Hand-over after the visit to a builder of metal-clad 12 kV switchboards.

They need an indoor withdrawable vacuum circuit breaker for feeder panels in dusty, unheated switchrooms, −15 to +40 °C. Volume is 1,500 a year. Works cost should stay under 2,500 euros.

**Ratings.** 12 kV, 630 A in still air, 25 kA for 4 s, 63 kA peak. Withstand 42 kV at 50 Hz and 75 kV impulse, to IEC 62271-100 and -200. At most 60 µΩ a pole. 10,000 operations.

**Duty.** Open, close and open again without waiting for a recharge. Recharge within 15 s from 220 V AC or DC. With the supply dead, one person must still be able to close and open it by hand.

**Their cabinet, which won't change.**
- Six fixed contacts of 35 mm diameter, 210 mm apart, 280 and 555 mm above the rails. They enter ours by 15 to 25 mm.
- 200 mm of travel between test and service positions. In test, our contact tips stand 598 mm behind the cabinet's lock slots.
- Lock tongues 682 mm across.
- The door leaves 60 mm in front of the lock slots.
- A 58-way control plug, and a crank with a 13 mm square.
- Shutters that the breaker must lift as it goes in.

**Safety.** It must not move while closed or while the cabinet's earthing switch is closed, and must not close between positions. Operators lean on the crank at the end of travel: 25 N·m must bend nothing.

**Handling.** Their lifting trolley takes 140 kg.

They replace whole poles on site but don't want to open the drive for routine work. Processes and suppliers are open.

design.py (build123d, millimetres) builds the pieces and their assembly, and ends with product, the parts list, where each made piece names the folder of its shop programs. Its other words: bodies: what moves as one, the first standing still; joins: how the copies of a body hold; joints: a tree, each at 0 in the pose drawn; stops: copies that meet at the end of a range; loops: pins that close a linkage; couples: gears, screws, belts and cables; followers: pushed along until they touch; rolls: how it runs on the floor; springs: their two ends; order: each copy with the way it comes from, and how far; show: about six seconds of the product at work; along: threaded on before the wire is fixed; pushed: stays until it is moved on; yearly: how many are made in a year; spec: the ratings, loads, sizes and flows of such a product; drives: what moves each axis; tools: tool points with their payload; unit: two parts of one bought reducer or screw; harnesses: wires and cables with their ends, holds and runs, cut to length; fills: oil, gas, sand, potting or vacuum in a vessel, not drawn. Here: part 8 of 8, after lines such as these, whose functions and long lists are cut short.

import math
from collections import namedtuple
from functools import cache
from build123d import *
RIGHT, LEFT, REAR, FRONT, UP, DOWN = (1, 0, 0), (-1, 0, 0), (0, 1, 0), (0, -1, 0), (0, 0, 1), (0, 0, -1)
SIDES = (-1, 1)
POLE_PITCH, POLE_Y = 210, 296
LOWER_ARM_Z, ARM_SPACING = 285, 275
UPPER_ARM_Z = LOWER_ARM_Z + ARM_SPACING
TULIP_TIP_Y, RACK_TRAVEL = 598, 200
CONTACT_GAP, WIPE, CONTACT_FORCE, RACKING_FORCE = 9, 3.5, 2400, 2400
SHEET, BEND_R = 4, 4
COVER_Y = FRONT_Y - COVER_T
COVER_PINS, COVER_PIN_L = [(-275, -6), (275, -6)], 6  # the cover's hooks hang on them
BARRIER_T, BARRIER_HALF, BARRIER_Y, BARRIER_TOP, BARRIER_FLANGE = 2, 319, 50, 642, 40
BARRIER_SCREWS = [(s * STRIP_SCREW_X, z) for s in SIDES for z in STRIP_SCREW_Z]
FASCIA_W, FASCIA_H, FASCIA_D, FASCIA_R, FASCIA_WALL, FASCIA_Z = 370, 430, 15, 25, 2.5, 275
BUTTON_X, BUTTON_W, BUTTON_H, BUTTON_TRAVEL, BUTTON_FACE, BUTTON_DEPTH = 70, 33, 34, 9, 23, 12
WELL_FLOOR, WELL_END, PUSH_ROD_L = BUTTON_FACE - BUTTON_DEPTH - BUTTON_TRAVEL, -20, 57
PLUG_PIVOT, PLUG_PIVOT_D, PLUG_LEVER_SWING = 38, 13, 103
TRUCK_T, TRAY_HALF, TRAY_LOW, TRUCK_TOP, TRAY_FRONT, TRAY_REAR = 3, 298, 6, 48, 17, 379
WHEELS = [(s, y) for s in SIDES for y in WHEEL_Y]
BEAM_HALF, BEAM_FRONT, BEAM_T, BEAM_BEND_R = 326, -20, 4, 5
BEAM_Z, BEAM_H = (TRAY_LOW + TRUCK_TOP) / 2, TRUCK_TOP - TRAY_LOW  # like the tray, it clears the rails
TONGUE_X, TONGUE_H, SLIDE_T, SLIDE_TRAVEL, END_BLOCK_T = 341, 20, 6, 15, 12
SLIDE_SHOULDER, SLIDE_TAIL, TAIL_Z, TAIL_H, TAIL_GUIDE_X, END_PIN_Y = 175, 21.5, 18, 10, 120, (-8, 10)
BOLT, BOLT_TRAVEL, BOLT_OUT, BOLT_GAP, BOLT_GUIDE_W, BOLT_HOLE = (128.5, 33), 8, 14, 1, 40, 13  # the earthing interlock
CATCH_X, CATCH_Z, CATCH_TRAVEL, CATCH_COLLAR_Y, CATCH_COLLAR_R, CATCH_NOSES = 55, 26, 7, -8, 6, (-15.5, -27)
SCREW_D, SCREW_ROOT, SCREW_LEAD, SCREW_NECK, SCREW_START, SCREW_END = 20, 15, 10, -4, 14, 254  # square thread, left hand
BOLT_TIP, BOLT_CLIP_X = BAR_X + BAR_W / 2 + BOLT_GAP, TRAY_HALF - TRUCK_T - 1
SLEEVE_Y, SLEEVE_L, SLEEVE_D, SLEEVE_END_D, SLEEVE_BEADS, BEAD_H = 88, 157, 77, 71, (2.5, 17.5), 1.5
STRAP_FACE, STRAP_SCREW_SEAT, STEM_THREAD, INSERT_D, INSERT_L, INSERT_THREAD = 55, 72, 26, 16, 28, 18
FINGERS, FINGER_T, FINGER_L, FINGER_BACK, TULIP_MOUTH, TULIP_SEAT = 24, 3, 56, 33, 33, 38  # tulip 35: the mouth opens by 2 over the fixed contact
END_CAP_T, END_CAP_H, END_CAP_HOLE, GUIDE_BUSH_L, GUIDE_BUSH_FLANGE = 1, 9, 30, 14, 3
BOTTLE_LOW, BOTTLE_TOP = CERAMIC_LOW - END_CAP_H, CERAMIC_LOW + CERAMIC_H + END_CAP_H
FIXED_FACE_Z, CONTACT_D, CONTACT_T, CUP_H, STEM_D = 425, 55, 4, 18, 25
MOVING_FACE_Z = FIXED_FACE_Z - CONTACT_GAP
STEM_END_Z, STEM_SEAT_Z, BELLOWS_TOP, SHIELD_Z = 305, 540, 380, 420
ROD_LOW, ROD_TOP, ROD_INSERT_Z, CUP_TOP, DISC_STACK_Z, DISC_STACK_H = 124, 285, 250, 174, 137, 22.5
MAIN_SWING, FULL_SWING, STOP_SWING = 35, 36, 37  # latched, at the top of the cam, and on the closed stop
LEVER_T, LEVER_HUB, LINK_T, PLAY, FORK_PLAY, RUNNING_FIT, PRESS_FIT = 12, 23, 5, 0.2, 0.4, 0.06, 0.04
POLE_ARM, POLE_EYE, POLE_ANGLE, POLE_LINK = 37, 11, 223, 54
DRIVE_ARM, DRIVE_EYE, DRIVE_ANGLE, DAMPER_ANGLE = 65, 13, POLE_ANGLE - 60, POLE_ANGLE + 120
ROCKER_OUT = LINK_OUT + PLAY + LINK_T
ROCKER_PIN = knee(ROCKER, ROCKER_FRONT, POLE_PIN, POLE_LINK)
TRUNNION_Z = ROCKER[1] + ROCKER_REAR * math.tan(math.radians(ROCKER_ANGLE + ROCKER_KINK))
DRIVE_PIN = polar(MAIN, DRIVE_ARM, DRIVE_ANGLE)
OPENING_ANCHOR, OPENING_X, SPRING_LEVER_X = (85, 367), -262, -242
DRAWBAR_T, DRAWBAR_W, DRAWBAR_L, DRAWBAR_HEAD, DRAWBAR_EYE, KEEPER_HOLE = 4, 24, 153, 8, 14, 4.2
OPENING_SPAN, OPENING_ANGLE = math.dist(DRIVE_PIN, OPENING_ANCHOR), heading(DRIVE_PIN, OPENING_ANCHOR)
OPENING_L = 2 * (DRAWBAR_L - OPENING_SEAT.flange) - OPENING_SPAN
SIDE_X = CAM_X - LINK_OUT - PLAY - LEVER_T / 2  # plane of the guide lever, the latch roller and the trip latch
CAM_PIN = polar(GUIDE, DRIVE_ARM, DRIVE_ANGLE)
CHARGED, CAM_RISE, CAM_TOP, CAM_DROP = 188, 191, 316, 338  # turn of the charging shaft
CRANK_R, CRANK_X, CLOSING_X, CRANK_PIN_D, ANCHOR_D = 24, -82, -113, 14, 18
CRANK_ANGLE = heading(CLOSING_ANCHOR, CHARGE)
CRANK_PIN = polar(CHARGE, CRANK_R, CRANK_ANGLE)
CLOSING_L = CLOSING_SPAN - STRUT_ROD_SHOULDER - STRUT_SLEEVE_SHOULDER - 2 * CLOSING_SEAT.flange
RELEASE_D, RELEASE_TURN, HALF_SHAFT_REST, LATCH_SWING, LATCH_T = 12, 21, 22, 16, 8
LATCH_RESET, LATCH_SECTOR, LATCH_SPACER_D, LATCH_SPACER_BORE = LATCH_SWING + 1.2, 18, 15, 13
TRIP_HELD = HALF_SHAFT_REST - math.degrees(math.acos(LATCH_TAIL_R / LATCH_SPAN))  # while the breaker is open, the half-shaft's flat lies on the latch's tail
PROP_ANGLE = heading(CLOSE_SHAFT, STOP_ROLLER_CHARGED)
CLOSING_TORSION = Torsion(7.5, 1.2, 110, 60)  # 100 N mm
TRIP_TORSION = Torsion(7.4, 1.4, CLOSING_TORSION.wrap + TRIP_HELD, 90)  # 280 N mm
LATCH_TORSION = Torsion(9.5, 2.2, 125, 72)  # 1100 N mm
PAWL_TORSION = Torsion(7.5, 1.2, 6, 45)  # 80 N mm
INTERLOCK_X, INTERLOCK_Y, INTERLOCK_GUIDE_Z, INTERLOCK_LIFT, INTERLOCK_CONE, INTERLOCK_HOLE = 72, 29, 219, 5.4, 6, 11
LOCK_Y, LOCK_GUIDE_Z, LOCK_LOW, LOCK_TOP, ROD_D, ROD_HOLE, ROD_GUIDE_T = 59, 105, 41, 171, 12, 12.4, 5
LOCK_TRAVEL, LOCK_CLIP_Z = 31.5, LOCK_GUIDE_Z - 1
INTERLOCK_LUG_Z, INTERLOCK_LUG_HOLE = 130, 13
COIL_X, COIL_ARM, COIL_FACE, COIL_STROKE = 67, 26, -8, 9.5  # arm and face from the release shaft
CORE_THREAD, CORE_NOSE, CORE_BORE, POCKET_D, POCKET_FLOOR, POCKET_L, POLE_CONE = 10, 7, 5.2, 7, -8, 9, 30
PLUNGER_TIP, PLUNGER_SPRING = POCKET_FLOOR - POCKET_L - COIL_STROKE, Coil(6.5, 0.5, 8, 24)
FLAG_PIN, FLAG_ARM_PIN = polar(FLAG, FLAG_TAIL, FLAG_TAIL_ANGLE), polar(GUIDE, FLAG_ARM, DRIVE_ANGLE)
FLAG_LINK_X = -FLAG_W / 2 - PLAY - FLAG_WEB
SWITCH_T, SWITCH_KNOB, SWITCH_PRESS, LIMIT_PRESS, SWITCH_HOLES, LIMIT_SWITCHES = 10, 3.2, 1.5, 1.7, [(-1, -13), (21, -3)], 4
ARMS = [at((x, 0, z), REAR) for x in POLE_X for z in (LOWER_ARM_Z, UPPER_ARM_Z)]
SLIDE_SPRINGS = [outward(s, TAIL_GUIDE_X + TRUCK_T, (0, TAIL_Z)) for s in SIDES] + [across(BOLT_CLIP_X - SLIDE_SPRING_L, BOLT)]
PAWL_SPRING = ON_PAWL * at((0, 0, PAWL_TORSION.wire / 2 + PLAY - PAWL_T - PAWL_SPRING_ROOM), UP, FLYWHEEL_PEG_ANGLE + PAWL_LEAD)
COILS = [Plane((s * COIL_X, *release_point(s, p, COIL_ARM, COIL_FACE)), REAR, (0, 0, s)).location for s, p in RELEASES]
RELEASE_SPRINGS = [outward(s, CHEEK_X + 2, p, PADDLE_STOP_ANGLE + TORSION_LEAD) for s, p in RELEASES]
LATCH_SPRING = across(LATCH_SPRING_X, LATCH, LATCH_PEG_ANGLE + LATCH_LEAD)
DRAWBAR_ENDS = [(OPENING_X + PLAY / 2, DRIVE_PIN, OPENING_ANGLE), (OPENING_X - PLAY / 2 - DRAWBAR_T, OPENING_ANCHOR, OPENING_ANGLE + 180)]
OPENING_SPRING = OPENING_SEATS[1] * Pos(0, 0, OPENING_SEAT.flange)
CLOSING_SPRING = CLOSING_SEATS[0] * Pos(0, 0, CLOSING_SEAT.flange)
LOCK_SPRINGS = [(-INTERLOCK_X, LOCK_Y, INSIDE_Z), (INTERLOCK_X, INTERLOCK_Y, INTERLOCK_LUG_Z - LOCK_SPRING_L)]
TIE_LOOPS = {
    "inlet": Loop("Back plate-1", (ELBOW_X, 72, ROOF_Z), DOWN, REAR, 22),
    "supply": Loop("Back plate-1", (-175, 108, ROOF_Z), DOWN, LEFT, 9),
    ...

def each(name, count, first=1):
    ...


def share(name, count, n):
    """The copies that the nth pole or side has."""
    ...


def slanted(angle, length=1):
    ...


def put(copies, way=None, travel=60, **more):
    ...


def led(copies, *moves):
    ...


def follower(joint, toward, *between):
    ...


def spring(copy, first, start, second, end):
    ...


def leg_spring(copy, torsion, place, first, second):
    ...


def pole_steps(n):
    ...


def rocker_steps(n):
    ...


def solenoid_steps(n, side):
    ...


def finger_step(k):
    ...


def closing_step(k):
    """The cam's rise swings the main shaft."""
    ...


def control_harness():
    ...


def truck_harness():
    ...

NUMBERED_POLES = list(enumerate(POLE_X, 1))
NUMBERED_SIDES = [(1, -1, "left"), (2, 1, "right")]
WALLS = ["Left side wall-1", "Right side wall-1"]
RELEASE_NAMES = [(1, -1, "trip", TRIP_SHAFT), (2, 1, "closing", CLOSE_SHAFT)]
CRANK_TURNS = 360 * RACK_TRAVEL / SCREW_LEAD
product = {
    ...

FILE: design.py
    "stops": [
        {"joint": "racking", "at": 0, "between": ["Crossbeam-1", "Truck tray-1"]},
        {"joint": "racking", "at": RACK_TRAVEL, "between": ["Travel stop-1", "Tray cross plate-2"]},
        {"joint": "earthing interlock", "at": 0, "between": ["Earthing bolt clip-1", "Truck tray-1"]},
        {"joint": "earthing interlock", "at": BOLT_TRAVEL, "between": ["Earthing bolt-1", "Guide bar-2"]},
        *[stop for n, _, side in NUMBERED_SIDES for stop in (
            {"joint": f"{side} handle", "at": 0, "between": [f"Lock slide-{n}", f"End block-{n}"]},
            {"joint": f"{side} handle", "at": SLIDE_TRAVEL, "between": [f"Handle-{n}", "Crossbeam-1"]})],
        *[stop for n, name, button in ((1, "trip", "Open button-1"), (2, "closing", "Close button-1")) for stop in (
            {"joint": f"{name} button", "at": 0, "between": [f"Push rod clip-{n}", "Fascia-1"]},
            {"joint": f"{name} button", "at": BUTTON_TRAVEL, "between": [button, "Fascia-1"]},
            {"joint": f"{name} plunger", "at": 0, "between": [f"Push pin clip-{n}", f"Coil core-{n}"]},
            {"joint": f"{name} plunger", "at": COIL_STROKE, "between": [f"Plunger-{n}", f"Coil core-{n}"]})],
        {"joint": "trip shaft", "at": RELEASE_TURN - TRIP_HELD, "between": ["Paddle-1", "Release buffer-1"]},
        {"joint": "closing shaft", "at": RELEASE_TURN, "between": ["Closing latch-1", "Release buffer-2"]},
        {"joint": "main shaft", "at": 0, "between": ["Damper roller-1", "Damper rod-1"]},
        {"joint": "main shaft", "at": STOP_SWING, "between": ["Long lever-1", "Closed stop-1"]},
        *[{"joint": "trip latch", "at": a, "between": ["Trip latch-1", "Latch stop-1"]} for a in (0, LATCH_RESET)],
        *[{"joint": "plug lever", "at": a, "between": ["Plug lever-1", "Control plug-1"]} for a in (0, PLUG_LEVER_SWING)],
    ],
    "loops": [
        {"between": ["strut rod", "charging"], "at": (CLOSING_X, *CRANK_PIN), "axis": RIGHT},
        {"between": ["lower drawbar", "main shaft"], "at": (OPENING_X + DRAWBAR_T / 2, *DRIVE_PIN), "axis": RIGHT},
        {"between": ["drive link", "guide shaft"], "at": (SIDE_X, *CAM_PIN), "axis": RIGHT},
        {"between": ["flag link", "position flag"], "at": (FLAG_LINK_X, *FLAG_PIN), "axis": RIGHT},
        *[loop for n, x in NUMBERED_POLES for loop in (
            {"between": [f"link {n}", f"rocker {n}"], "at": (x, *ROCKER_PIN), "axis": RIGHT},
            *[{"between": [f"slide block {k}", f"stroke {n}"], "at": (x + s * (ROCKER_OUT - LINK_T / 2), POLE_Y, TRUNNION_Z), "axis": RIGHT} for k, s in enumerate(SIDES, 2 * n - 1)])],
    ],
    "couples": [
        {"follows": "racking", "drive": "racking screw", "ratio": SCREW_LEAD / 360, "between": ["Racking nut-1", "Racking screw-1"], "left": True},
        {"follows": "motor", "drive": "charging", "between": ["Motor sprocket-1", "Chain wheel-1"], "belt": "Chain-1"},  # the motor drives and the shaft follows
        {"follows": "hand charging", "drive": "motor", "ratio": 15, "between": ["Hand charging shaft-1", "Gearmotor shaft-1"], "unit": True},  # the ratchet handle drives, and is taken off while the motor runs
    ],
    "followers": [
        *[follower(f"{side} catch", 1, f"{side.title()} handle catch-1", "Tray cross plate-1") for _, _, side in NUMBERED_SIDES],
        follower("test switch", 1, "Position switch knob-1", "Travel stop-1"),
        follower("service switch", 1, "Position switch knob-2", "Travel stop-1"),
        follower("closing interlock", -1, "Interlock rod-1", "Guide bar-2"),
        *[follower(f"interlock switch {n}", -1, f"Interlock switch knob-{n}", "Interlock rod-1") for n in (1, 2)],
        follower("trip latch", 1, "Trip latch-1", "Roller-2"),
        follower("drive pawl", -1, "Drive pawl-1", "Chain wheel-1", "Pawl lifter-1"),
        {"joint": "trip shaft", "between": ["Paddle-1", "Push rod-1", "Push pin-1"], "pushed": True},
        follower("closing shaft", -1, "Paddle-2", "Push rod-2", "Push pin-2"),
        follower("closing block", 1, "Closing block-1", "Block peg-1", "Closing shaft-1"),
        *[follower(f"wipe {n}", -1, *share("Contact disc", 2, n)) for n, _ in NUMBERED_POLES],
        follower("damper", 1, "Damper rod-1", "Damper roller-1"),
        follower("racking lock", -1, "Lock pin-1", "Long lever-2"),
        follower("charge flag", -1, "Charge flag-1", "Flag cam-1"),
        follower("switch flap", -1, "Switch flap-1", "Charge flag-1"),
        *[follower(f"limit switch {n}", -1, f"Limit switch knob-{n}", "Switch flap-1") for n in range(1, LIMIT_SWITCHES + 1)],
        follower("counter", 1, "Counter plunger-1", "Position flag-1"),
    ],
    "springs": [
        spring("Closing spring-1", "strut sleeve", CLOSING_SPRING.position, "strut rod", (CLOSING_SPRING * Pos(0, 0, CLOSING_L)).position),
        spring("Opening spring-1", "upper drawbar", OPENING_SPRING.position, "lower drawbar", (OPENING_SPRING * Pos(0, 0, OPENING_L)).position),
        spring("Lock spring-1", "breaker", LOCK_SPRINGS[0], "racking lock", (-INTERLOCK_X, LOCK_Y, LOCK_CLIP_Z)),
        spring("Lock spring-2", "closing interlock", LOCK_SPRINGS[1], "breaker", (INTERLOCK_X, INTERLOCK_Y, INTERLOCK_LUG_Z)),
        *[spring(f"Catch spring-{n}", "racking", (s * CATCH_X, BEAM_FRONT + BEAM_T, CATCH_Z), f"{side} catch", (s * CATCH_X, CATCH_COLLAR_Y, CATCH_Z)) for n, s, side in NUMBERED_SIDES],
        spring("Slide spring-3", "breaker", SLIDE_SPRINGS[2].position, "earthing interlock", (BOLT_CLIP_X, *BOLT)),
        *[spring(f"Slide spring-{n}", "racking", (s * (TAIL_GUIDE_X + TRUCK_T), 0, TAIL_Z), f"{side} handle", (s * SLIDE_SHOULDER, 0, TAIL_Z)) for n, s, side in NUMBERED_SIDES],
        *[spring(f"Button spring-{n}", "breaker", (s * BUTTON_X, COVER_Y - WELL_FLOOR, FASCIA_Z), f"{name} button", (s * BUTTON_X, COVER_Y - BUTTON_FACE + FASCIA_WALL, FASCIA_Z)) for n, s, name, _ in RELEASE_NAMES],
        *[spring(f"Plunger spring-{n}", f"{name} plunger", (COILS[n - 1] * Pos(0, 0, PLUNGER_TIP)).position, "breaker", (COILS[n - 1] * Pos(0, 0, POCKET_FLOOR)).position) for n, _, name, _ in RELEASE_NAMES],
        leg_spring("Half-shaft spring-1", TRIP_TORSION, RELEASE_SPRINGS[0], "breaker", "trip shaft"),
        leg_spring("Torsion spring-1", CLOSING_TORSION, RELEASE_SPRINGS[1], "breaker", "closing shaft"),
        leg_spring("Latch spring-1", LATCH_TORSION, LATCH_SPRING, "trip latch", "breaker"),
        leg_spring("Pawl spring-1", PAWL_TORSION, PAWL_SPRING, "charging", "drive pawl"),
        *[entry for n, x in NUMBERED_POLES for entry in (
            spring(f"Contact spring-{n}", f"stroke {n}", (x, POLE_Y, DISC_STACK_Z), f"wipe {n}", (x, POLE_Y, DISC_STACK_Z + DISC_STACK_H)),
            spring(f"Bellows-{n}", "breaker", (x, POLE_Y, BOTTLE_LOW + END_CAP_T), f"wipe {n}", (x, POLE_Y, BELLOWS_TOP)),
            spring(f"Flexible strap-{n}", "breaker", (x, POLE_Y + STRAP_FACE, LOWER_ARM_Z), f"wipe {n}", (x, POLE_Y - 10, STEM_END_Z)))],
    ],
    "rolls": {"along": REAR, "wheels": [[f"wheel {n}", f"Wheel-{n}"] for n in range(1, len(WHEELS) + 1)]},
    "drives": [
        {"joint": "charging", "by": ["Gearmotor case-1", "Gearmotor shaft-1"], "rated": 60, "peak": 85, "speed": 18, "brake": False},
        *[{"joint": f"{name} plunger", "by": [f"Coil bobbin-{n}", f"Plunger-{n}"], "rated": 40, "peak": 90, "speed": 800, "brake": False} for n, _, name, _ in RELEASE_NAMES],  # 5600 ampere-turns
    ],
    "tools": [{"on": "Contact disc-3", "at": (0, POLE_Y, MOVING_FACE_Z), "payload_kg": 0}],
    "order": [
        {"group": "left cheek", "steps": [put("Left partition-1"), put(["Bearing boss-3", "Rod guide-1"], LEFT), put(["Earth nut-1", "Counter shelf-1"], RIGHT)]},
        {"group": "right cheek", "steps": [put("Right partition-1"), put(["Clutch boss-1", "Interlock shelf-1", "Interlock lug-1"], RIGHT), put("Closed stop-1", LEFT)]},
        *[{"group": f"{side} wall", "steps": [
            put(WALLS[n - 1]), put([*share("Strip nut", 2, n), *share("Ramp nut", 2, n), *(["Post boss-1"] if s < 0 else [])], (-s, 0, 0)),
            put([f"Bearing boss-{n}", f"Lifting pocket-{n}", f"Pivot tube-{n}"], (-s, 0, 0))]} for n, s, side in NUMBERED_SIDES],
        {"group": "floor", "steps": [put("Floor pan-1"), put(each("Cover nut", 2), REAR), put([*each("Floor nut", 2), *each("Housing foot", 4)], DOWN)]},
        put("Back plate-1"), put([*each("Roof nut", 3), *each("Shelf rib", 6), *each("Stud guide", 3)], DOWN), put("@left cheek", FRONT, 280), put("@right cheek", FRONT, 280), put(["Spring gusset-1", "Motor gusset-1"], FRONT, 280),
        put("@left wall", LEFT), put("@right wall", RIGHT), put("@floor", DOWN), put("Pawl lifter-1", FRONT, 170),
        *[led(f"Tie loop-{n}", tuple(6 * Vector(loop.rise)), (0, -170, 0)) for n, loop in enumerate(TIE_LOOPS.values(), 1)], put("Earth lock washer-1", LEFT, 20), put("Earth screw-1", LEFT, 20),

        *[led([f"Paddle stop-{n}", f"Partition grommet-{n}", *share("Partition bush", 3, n)], (s * 50, 0, 0), (0, -160, 0)) for n, s, _ in NUMBERED_SIDES], put("Floor grommet-1", DOWN), put(each("Stud bush", 3), UP),
        put(["Damper-1", "Damper rod-1"], path=[(0, 0, 25), (0, -200, 0)]), put(each("Damper screw", 2), UP, 30),
        *[step for n, x in NUMBERED_POLES for step in (
            *rocker_steps(n), led(f"@rocker {n}", (0, -130, 0), (0, 0, 20), (0, -200, 0)), put(f"Rocker pivot-{n}", RIGHT if n == 2 else (x, 0, 0), 330 - abs(x)), put(share("Pivot clip", 2, n), FRONT, 30))],
        led("Shaft sleeve-1", (-10, 0, 0), (0, -170, 10)), led("Shaft sleeve-2", (10, 0, 0), (0, -170, 0)),
        {"group": "flag link", "steps": [put("Flag link-1"), put("Flag lever-1", LEFT), put("Flag lever pin-1", LEFT), put("Flag link clip-2", FRONT)]}, led("@flag link", (52, 0, 0), (0, -170, 0)),
        # Both power springs are squeezed to length in a press, and go in held by their keeper pins
        *[{"group": f"drawbar {n}", "steps": [put(f"Drawbar-{n}"), put(f"Opening seat-{n}", slanted(angle + 180), 170)]} for n, (_, _, angle) in enumerate(DRAWBAR_ENDS, 1)],
        {"group": "opening spring", "steps": [put("@drawbar 2"), put("Opening spring-1", slanted(OPENING_ANGLE), 170), put("@drawbar 1", slanted(OPENING_ANGLE), 200)]},
        {"group": "spring lever", "steps": [put("Long lever-3"), put("Hook pin-1", LEFT), put("@opening spring", LEFT), put("Hook pin clip-1", FRONT)]}, put("@spring lever", FRONT, 170),
        put("Hook post-1", RIGHT, 25), put("Hook post screw-1", RIGHT),
        {"group": "damper fork", "steps": [put("Short lever-4"), put("Damper pin-1", LEFT), put("Damper roller-1", RIGHT), put("Short lever-5", RIGHT), put("Damper pin clip-1", FRONT)]},
        *[{"group": f"roller {n}", "steps": [put(f"Roller-{n}"), put(f"Needle bearing-{n}", LEFT)]} for n in (1, 2)],
        {"group": "guide lever", "steps": [put("Guide lever-1"), put(["Guide lever bush-1", "Block peg-1"], LEFT)]},
        {"group": "closing block", "steps": [put("Closing block-1"), put("Block bush-1", LEFT)]},
        {"group": "drive links", "steps": [
            put("Long lever-1"), put("Drive link-1", LEFT), put("Drive link-2", RIGHT), put("@roller 1", FRONT), put("@roller 2", LEFT), put("@guide lever", LEFT),
            put(each("Roller pin", 2), LEFT), put(each("Roller clip", 2), FRONT), put("@closing block", UP)]},
        led("@drive links", (0, -170, -10)), led("Long lever-2", (0, -170, 10)), led("@damper fork", (0, 0, 5), (0, -200, 0)),
        put("Main shaft-1", LEFT, 600),
        *[step for n, s, _ in NUMBERED_SIDES for step in (put([f"Bearing inner ring-{n}", f"Bearing outer ring-{n}"], (s, 0, 0)), put(f"Main shaft circlip-{n}", (s, 0, 0)))],
        put([*each("Lever set screw", 3), *each("Lever set screw", 2, 9)], slanted(POLE_ANGLE - 90), 20),
        put(each("Lever set screw", 2, 4), slanted(DAMPER_ANGLE - 90), 20), led(each("Lever set screw", 2, 6), slanted(DRIVE_ANGLE - 90, 30), (0, -180, 0)),
        led("Lever set screw-8", slanted(DRIVE_ANGLE - 90, 30), (10, 0, 0), (0, -180, 0)),
        led("Lock spring-1", (0, -30, 0), (0, 0, 25), (0, -100, 0)), put("Lock pin-1", DOWN, 140), put("Lock pin clip-1", FRONT, 100),
        *[led(each(name, 2), (0, 0, 35), (0, -90, 0)) for name in ("Shelf washer", "Interlock switch screw")], led("Partition separator-2", (0, 0, -30), (0, -100, 0)),
        *[led([f"Interlock switch-{n}", f"Interlock switch knob-{n}"], (0, 0, -30), (0, -100, 0)) for n in (1, 2)], led(each("Interlock switch nut", 2), (0, 0, -10), (0, -100, 0)),

        {"group": "cam", "steps": [put("Closing cam-1"), put("Stop roller-1", RIGHT), put("Stop roller nut-1", LEFT)]}, led("@cam", (0, 0, 45), (0, -160, 0)),
        led("Position flag-1", (0, -150, 0)), led("Flag pin-1", (-12, 0, 0), (0, -130, 0)), led("Flag link clip-1", (0, -10, 0), (0, 0, 20), (0, -120, 0)),
        put("Charging shaft-1", RIGHT, 380), put("Hub pin-1", FRONT, 110),
        # Both bearings are pressed home toward each other, by sleeves that bear on both of their rings
        led(["Bearing inner ring-3", "Bearing outer ring-3"], (-35, 0, 0), (0, -120, 0)), led(["One-way clutch-1", "One-way clutch ring-1"], (125, 0, 0), (0, -120, 0)),
        {"group": "crank", "steps": [put("Crank-1"), put("Crank pin-1", LEFT), put("Crank peg-1", slanted(CRANK_ANGLE + 90))]},
        put("@crank", LEFT, 30), put("Hub pin-2", slanted(CRANK_ANGLE + 90), 110),
        put("Flag cam-1", RIGHT, 110), put("Flag cam pin-1", FRONT, 110),
        put(["Counter-1", "Counter plunger-1"], FRONT), put(each("Counter screw", 2), DOWN, 20),
        led(each("Block spacer", 2), (0, 0, -45), (0, -160, 0)),
        led("Guide shaft-1", (-215, 0, 0), (0, 0, 105), (0, -160, 0)), put(each("Cross pin", 2), slanted(DRIVE_ANGLE + 90), 30), put(share("Shaft clip", 2, 3), FRONT, 30),
        *[led(each(name, 2), (-51, 0, 0), (0, 0, 55), (0, -150, 0)) for name in ("Partition washer", "Limit switch screw")], led("Partition separator-1", (50, 0, 0), (0, 0, 50), (0, -160, 0)),
        led("Flag rod-1", (115, 0, 0), (0, -90, 0)),
        *[led([f"Limit switch-{n}", f"Limit switch knob-{n}"], (50, 0, 0), (0, 0, 50), (0, -160, 0)) for n in range(1, LIMIT_SWITCHES + 1)],
        led(each("Limit switch nut", 2), (10, 0, 0), (0, 0, 50), (0, -150, 0)),
        put("Switch flap-1", RIGHT), put("Charge flag-1", RIGHT, 25), put(each("Flag rod clip", 6), UP, 20),
        put("Trip half-shaft-1", LEFT, 110), {"group": "trip latch", "steps": [put("Trip latch-1"), put(["Latch bush-1", "Latch peg-1"], LEFT)]}, led("@trip latch", (0, -4, -8), (0, -100, 0)),
        {"group": "latch spring", "steps": [put("Left latch spacer-1"), put("Latch spring-1", RIGHT)]}, led("@latch spring", (0, -4, -2), (0, -100, 0)), put("Right latch spacer-1", FRONT),
        put("Latch pivot-1", LEFT, 110), put("Latch stop-1", LEFT, 105), put(each("Latch clip", 2), FRONT, 20),
        put("Closing latch-1", FRONT), put("Closing shaft-1", RIGHT, 110), put("Cross pin-3", slanted(PROP_ANGLE + 90)), put(each("Shaft clip", 4), FRONT),
        put("Buffer pin-1", LEFT, 25), put("Buffer pin-2", RIGHT, 25), put(each("Release buffer", 2), LEFT, 12),
        put("Half-shaft spring-1", LEFT, 40), put("Torsion spring-1", RIGHT, 40), put("Paddle-1", LEFT, 35), put("Paddle-2", RIGHT, 35), put(share("Paddle screw", 2, 1), slanted(180 - TRIP_HELD)), put(share("Paddle screw", 2, 2), FRONT),
        *[step for n, s, _ in NUMBERED_SIDES for step in solenoid_steps(n, s)],
        {"group": "chain wheel", "steps": [put("Chain wheel-1"), put("Chain wheel bush-1", RIGHT)]},
        {"group": "pawl", "steps": [put("Drive pawl-1"), put("Pawl peg-1", LEFT)]},
        {"group": "flywheel", "steps": [put("Flywheel-1"), put("Flywheel peg-1", LEFT), put("@pawl", LEFT), put("Pawl spring-1", LEFT), put("Pawl pin-1", LEFT)]},
        put("Chain wheel circlip-1", RIGHT), put("@chain wheel", RIGHT), put("@flywheel", RIGHT, 50), put("Hub pin-3", FRONT, 110),
        led(["Auxiliary switch-1", "Auxiliary switch rotor-1"], (9.5, 0, 0), (0, -180, 0)), put(each("Auxiliary switch screw", 4), FRONT),
        {"group": "gearmotor", "steps": [put(["Gearmotor case-1", "Gearmotor shaft-1", "Hand charging shaft-1"]), put("Motor sprocket-1", LEFT), put("Sprocket pin-1", FRONT)]},
        put("@gearmotor", FRONT, 130), *[led(each(name, 4), (-40, 0, 0), (0, -120, 0)) for name in ("Gearmotor lock washer", "Gearmotor screw")], put("Chain-1", in_place="opened"),
        {"group": "strut rod", "steps": [put("Strut rod-1"), put("Strut bush-1", LEFT), put("Closing seat-2", slanted(CRANK_ANGLE + 180), 150)]},
        {"group": "strut", "steps": [put("Strut sleeve-1"), *[put(copy, slanted(CRANK_ANGLE), 150) for copy in ("Closing seat-1", "Closing spring-1", "@strut rod")]]},
        put("@strut", turn={"at": (CLOSING_X, *CRANK_PIN), "axis": LEFT, "angle": 20}, path=[(-20, 0, 0), (0, -130, 0)]), put("Crank pin clip-1", FRONT, 110),
        put(["Left anchor spacer-1", "Right anchor spacer-1"], FRONT), put("Anchor pin-1", LEFT, 115), put(each("Anchor clip", 2), FRONT),
        {"group": "board", "steps": [put("Board bracket-1"), put(each("Board standoff", 4), REAR)]},
        put("@board", FRONT), put(each("Bracket screw", 2), RIGHT, 30), put("Control board-1", FRONT), put(each("Board screw", 4), FRONT),

        *[step for n, _ in NUMBERED_POLES for step in (*pole_steps(n), put(f"@pole {n}", UP, 100))],  # the drive stud is screwed into its trunnion as the pole is lowered
        put(each("Pole bolt washer", 12), DOWN, 100), put(each("Pole bolt", 12), DOWN, 100), *[put(each(name, 3), DOWN, 50) for name in ("Stud sleeve", "Stud lock washer", "Stud nut")],
        {"group": "interlock rod", "steps": [put("Interlock screw-1"), put("Interlock nut-1", DOWN), put("Interlock rod-1", DOWN)]},
        put("Lock spring-2", FRONT), put("@interlock rod", DOWN, 230, aside=dict.fromkeys(each("Interlock switch knob", 2), (0, SWITCH_PRESS + PLAY, 0))), put(each("Interlock clip", 2), FRONT),  # a blade holds the sprung knobs back
        put(each("Contact arm", 6), REAR), put(each("Arm seat washer", 6), REAR, 200), put(each("Arm washer", 6), REAR, 200), put(each("Arm bolt", 6), REAR, 200), put(each("Arm sleeve", 6), REAR, 200),
        put(share("Tulip disc", 6, 1), REAR), finger_step(0), put(share("Tulip disc", 6, 2), LEFT, 30), *[finger_step(k) for k in range(1, FINGERS)],
        put(each("Ring spring", 24), in_place="opened"),  # closed rings, stretched over the fingers

        {"group": "beam", "steps": [
            put("Crossbeam-1"), put(each("Beam nut", 2), REAR), put("Beam stiffener-1", FRONT), put([*each("Tail guide", 2), *each("Tip guide", 2)], REAR), put(each("Guide bar", 2), REAR),
            put(each("Catch spring", 2), REAR), put(["Left handle catch-1", "Right handle catch-1"], REAR), put(each("Catch guide", 2), REAR), put(each("Catch guide screw", 4), DOWN), put(each("Slide spring", 2), REAR),
            *[put(f"{name}-{n}", (s, 0, 0), 280) for n, s, _ in NUMBERED_SIDES for name in ("Lock slide", "End block")],
            put(each("End block pin", 4), UP), put(each("Handle", 2), FRONT), put(each("Handle screw", 4), REAR), put("Beam label-1", FRONT), put("Screw dog-1", REAR)]},
        {"group": "truck", "steps": [
            put("Truck tray-1"), put("Tray cross plate-2", FRONT), put(each("Thrust rib", 4), FRONT), put("Tray cross plate-1", FRONT), put("Tray rear plate-1", REAR), put(each("Bolt guide", 2), UP),
            led("Slide spring-3", (0, 40, 0), (-60, 0, 0), (0, 0, 40)), put("Earthing bolt-1", RIGHT, 220), led("Earthing bolt clip-1", (0, 40, 0), (-60, 0, 0), (0, 0, 40)),
            *[step for n, s, _ in NUMBERED_SIDES for step in (put(share("Wheel", 2, n), (s, 0, 0)), put(share("Stub axle", 2, n), (s, 0, 0)), led(share("Axle nut", 2, n), (-s * 70, 0, 0), (0, 0, 60)))],
            put(each("Guide pin", 2), REAR), put(each("Guide pin nut", 2), FRONT, 30), put("Earth bar-1", DOWN), put(each("Earth bar screw", 2), DOWN), put(each("Earth bar nut", 2), UP),
            put(each("Tray separator", 2), UP), *[put([f"Position switch-{n}", f"Position switch knob-{n}"], UP) for n in (1, 2)],
            put(each("Tray washer", 4), DOWN), put(each("Position switch screw", 4), DOWN), put(each("Position switch nut", 4), UP),
            put("Racking nut-1", UP), put(each("Racking nut screw", 2), FRONT), put("@beam", FRONT, 300), put(each("Travel stop", 2), REAR, 40), put(each("Travel stop screw", 2), UP),
            put("Racking screw-1", FRONT, 300, lead=-SCREW_LEAD, at=(0, 0, BEAM_Z)), put("Screw dog pin-1", UP), put("Crank socket-1", FRONT), put(each("Socket screw", 2), FRONT)]},
        put("@truck", DOWN), put(each("Truck bolt washer", 4), DOWN, 80), put(each("Truck bolt", 4), DOWN, 80), put(each("Tray plug", 4), DOWN),

        *[put(copies, (s, 0, 0)) for n, s, _ in NUMBERED_SIDES for copies in (
            [f"Ramp spacer-{n}", f"Shaft cap-{n}", f"Lifting label-{n}"], f"Shutter ramp-{n}", share("Ramp washer", 2, n), share("Ramp lock washer", 2, n), share("Ramp bolt", 2, n))],
        {"group": "barrier", "steps": [put("Barrier plate-1"), put(each("Barrier nut", len(BARRIER_SCREWS)), REAR), put("Plug label-1", FRONT)]},
        put("@barrier", UP), put(each("Barrier bolt", 3), UP, 30), put("Left side strip-1", LEFT), put("Right side strip-1", RIGHT),
        put(share("Strip screw", 2, 1), LEFT), put(share("Strip screw", 2, 2), RIGHT), put("Plug striker-1", FRONT, 100), put(each("Barrier screw", len(BARRIER_SCREWS)), FRONT, 100),
        put("Hose elbow-1", UP), put("Elbow nut-1", DOWN, 20), led("Corrugated hose-1", (-14, 0, 0), (0, -80, 0)), led(["Control plug-1", "Plug lever-1"], (14, 0, 0), (0, -100, 0)),
        {"group": "front", "steps": [
            put("Fascia-1"), put("Fascia panel-1", FRONT), put(["Counter window-1", "Rating plate-1", *each("Flag window", 2)], FRONT), put(each("Button spring", 2), FRONT),
            put(each("Push rod", 2), FRONT), put(["Open button-1", "Close button-1"], FRONT), put(each("Push rod clip", 2), LEFT, 20),
            put("Front cover-1", REAR), put(each("Fascia screw", 6), REAR), put("Warning label-1", FRONT)]},
        put(each("Cover pin", 2), UP, 15), led("@front", (0, 0, COVER_PIN_L - SHEET + PLAY), (0, -60, 0)), put(each("Cover screw", 2), FRONT),
    ],
    "show": [
        {"move": {"left handle": SLIDE_TRAVEL, "right handle": SLIDE_TRAVEL, "plug lever": PLUG_LEVER_SWING}, "seconds": 0.4},
        {"move": {"left handle": 0, "right handle": 0, "plug lever": 0}, "seconds": 0.4},
        *[{"move": {"earthing interlock": stroke}, "seconds": 0.1} for stroke in (BOLT_TRAVEL, 0)],  # the earthing switch is opened before racking
        *[{"move": {"closing plunger": stroke}, "seconds": 0.1} for stroke in (COIL_STROKE, 0)],  # both coils are tried in the test position
        {"move": {"trip plunger": COIL_STROKE}, "seconds": 0.1},
        {"move": {"trip plunger": 0, "trip shaft": 0}, "seconds": 0.1},
        {"move": {"racking screw": CRANK_TURNS, "roll": RACK_TRAVEL}, "seconds": 1.5},  # the beam stays in the cabinet's rails, the breaker rolls in
        {"move": {"charging": CHARGED}, "seconds": 1},
        {"move": {"closing button": BUTTON_TRAVEL}, "seconds": 0.3},
        *[closing_step(k / 12) for k in range(13)],
        {"move": {"charging": 360, "trip shaft": -TRIP_HELD}, "seconds": 0.15},
        {"move": {"main shaft": MAIN_SWING, "closing button": 0}, "seconds": 0.3},  # the roller settles on the trip latch
        {"move": {"trip button": BUTTON_TRAVEL}, "seconds": 0.3},
        {"move": {"main shaft": 0}, "seconds": 0.3},
        {"move": {"trip button": 0, "trip shaft": 0}, "seconds": 0.2},
        {"move": {"racking screw": 0, "roll": 0}, "seconds": 1.2},
    ],
    # Supplies, each fused in the cabinet, come through the control plug, its hose and the elbow to the control board:
    #   motor, 220 V AC or DC, 0.5 A: rectifier, limit switches 1 and 2 (one in each lead), gearmotor
    #   closing, 220 V AC or DC, 1.7 A for 50 ms: rectifier, anti-pumping relay, interlock switch 1, limit switch 3, auxiliary break contact, closing coil;
    #     between positions interlock switch 2 picks the relay up, so that a standing command is shut out until it is given anew
    #   trip, 220 V AC or DC, 1.7 A for 30 ms: rectifier, auxiliary make contact, trip coil
    #   signals, 220 V, 1 A: limit switch 4 (charged), position switches (test, service), the free auxiliary contacts
    #   earth: plug to housing; housing, feet, tray and earth bar to the cabinet's sliding contact
    # Leads to the right bay pass the partition grommets, those of the position switches the floor grommet.
    "harnesses": [control_harness(), truck_harness()],
    "fills": [{"in": f"Ceramic envelope-{n}", "of": "vacuum", "litres": 0.4} for n, _ in NUMBERED_POLES],
    "spec": {
        "volts": 12000, "amps": 630, "hz": 50, "ka": 25, "bil_kv": 75, "watts_lost": 60, "cooling": "AN",
        "grams": 110000,
        "size": [2 * TONGUE_X, None, BARRIER_TOP + 12],
        "mates": [[f"Tulip finger-{n}", "tulip 35", (arm.position.X, TULIP_TIP_Y, arm.position.Z), REAR] for n, arm in enumerate(ARMS, 1)],
        "work": [
            {"drive": "racking screw", "by": "hand", "out": "racking", "travel": RACK_TRAVEL, "newtons": RACKING_FORCE},
            {"drive": "main shaft", "by": "spring", "out": "stroke 2", "travel": CONTACT_GAP + WIPE},
        ],
        "loads": [
            {"joint": "racking screw", "newton_metres": 25},  # the crank, forced against the end of the travel
            *[{"on": f"Contact disc-{2 * n}", "newtons": CONTACT_FORCE, "way": UP, "at": (x, POLE_Y, FIXED_FACE_Z)} for n, x in NUMBERED_POLES],
            {"on": "Contact arm-4", "newtons": 1000, "way": RIGHT, "at": (0, POLE_Y + SLEEVE_Y + SLEEVE_L / 2, UPPER_ARM_Z)},  # between phases at 63 kA peak
        ],
        "swap": {"pull": FRONT, "grip": "Handle-1", "release": "left handle", "live": False, "tools": True},
    },
}
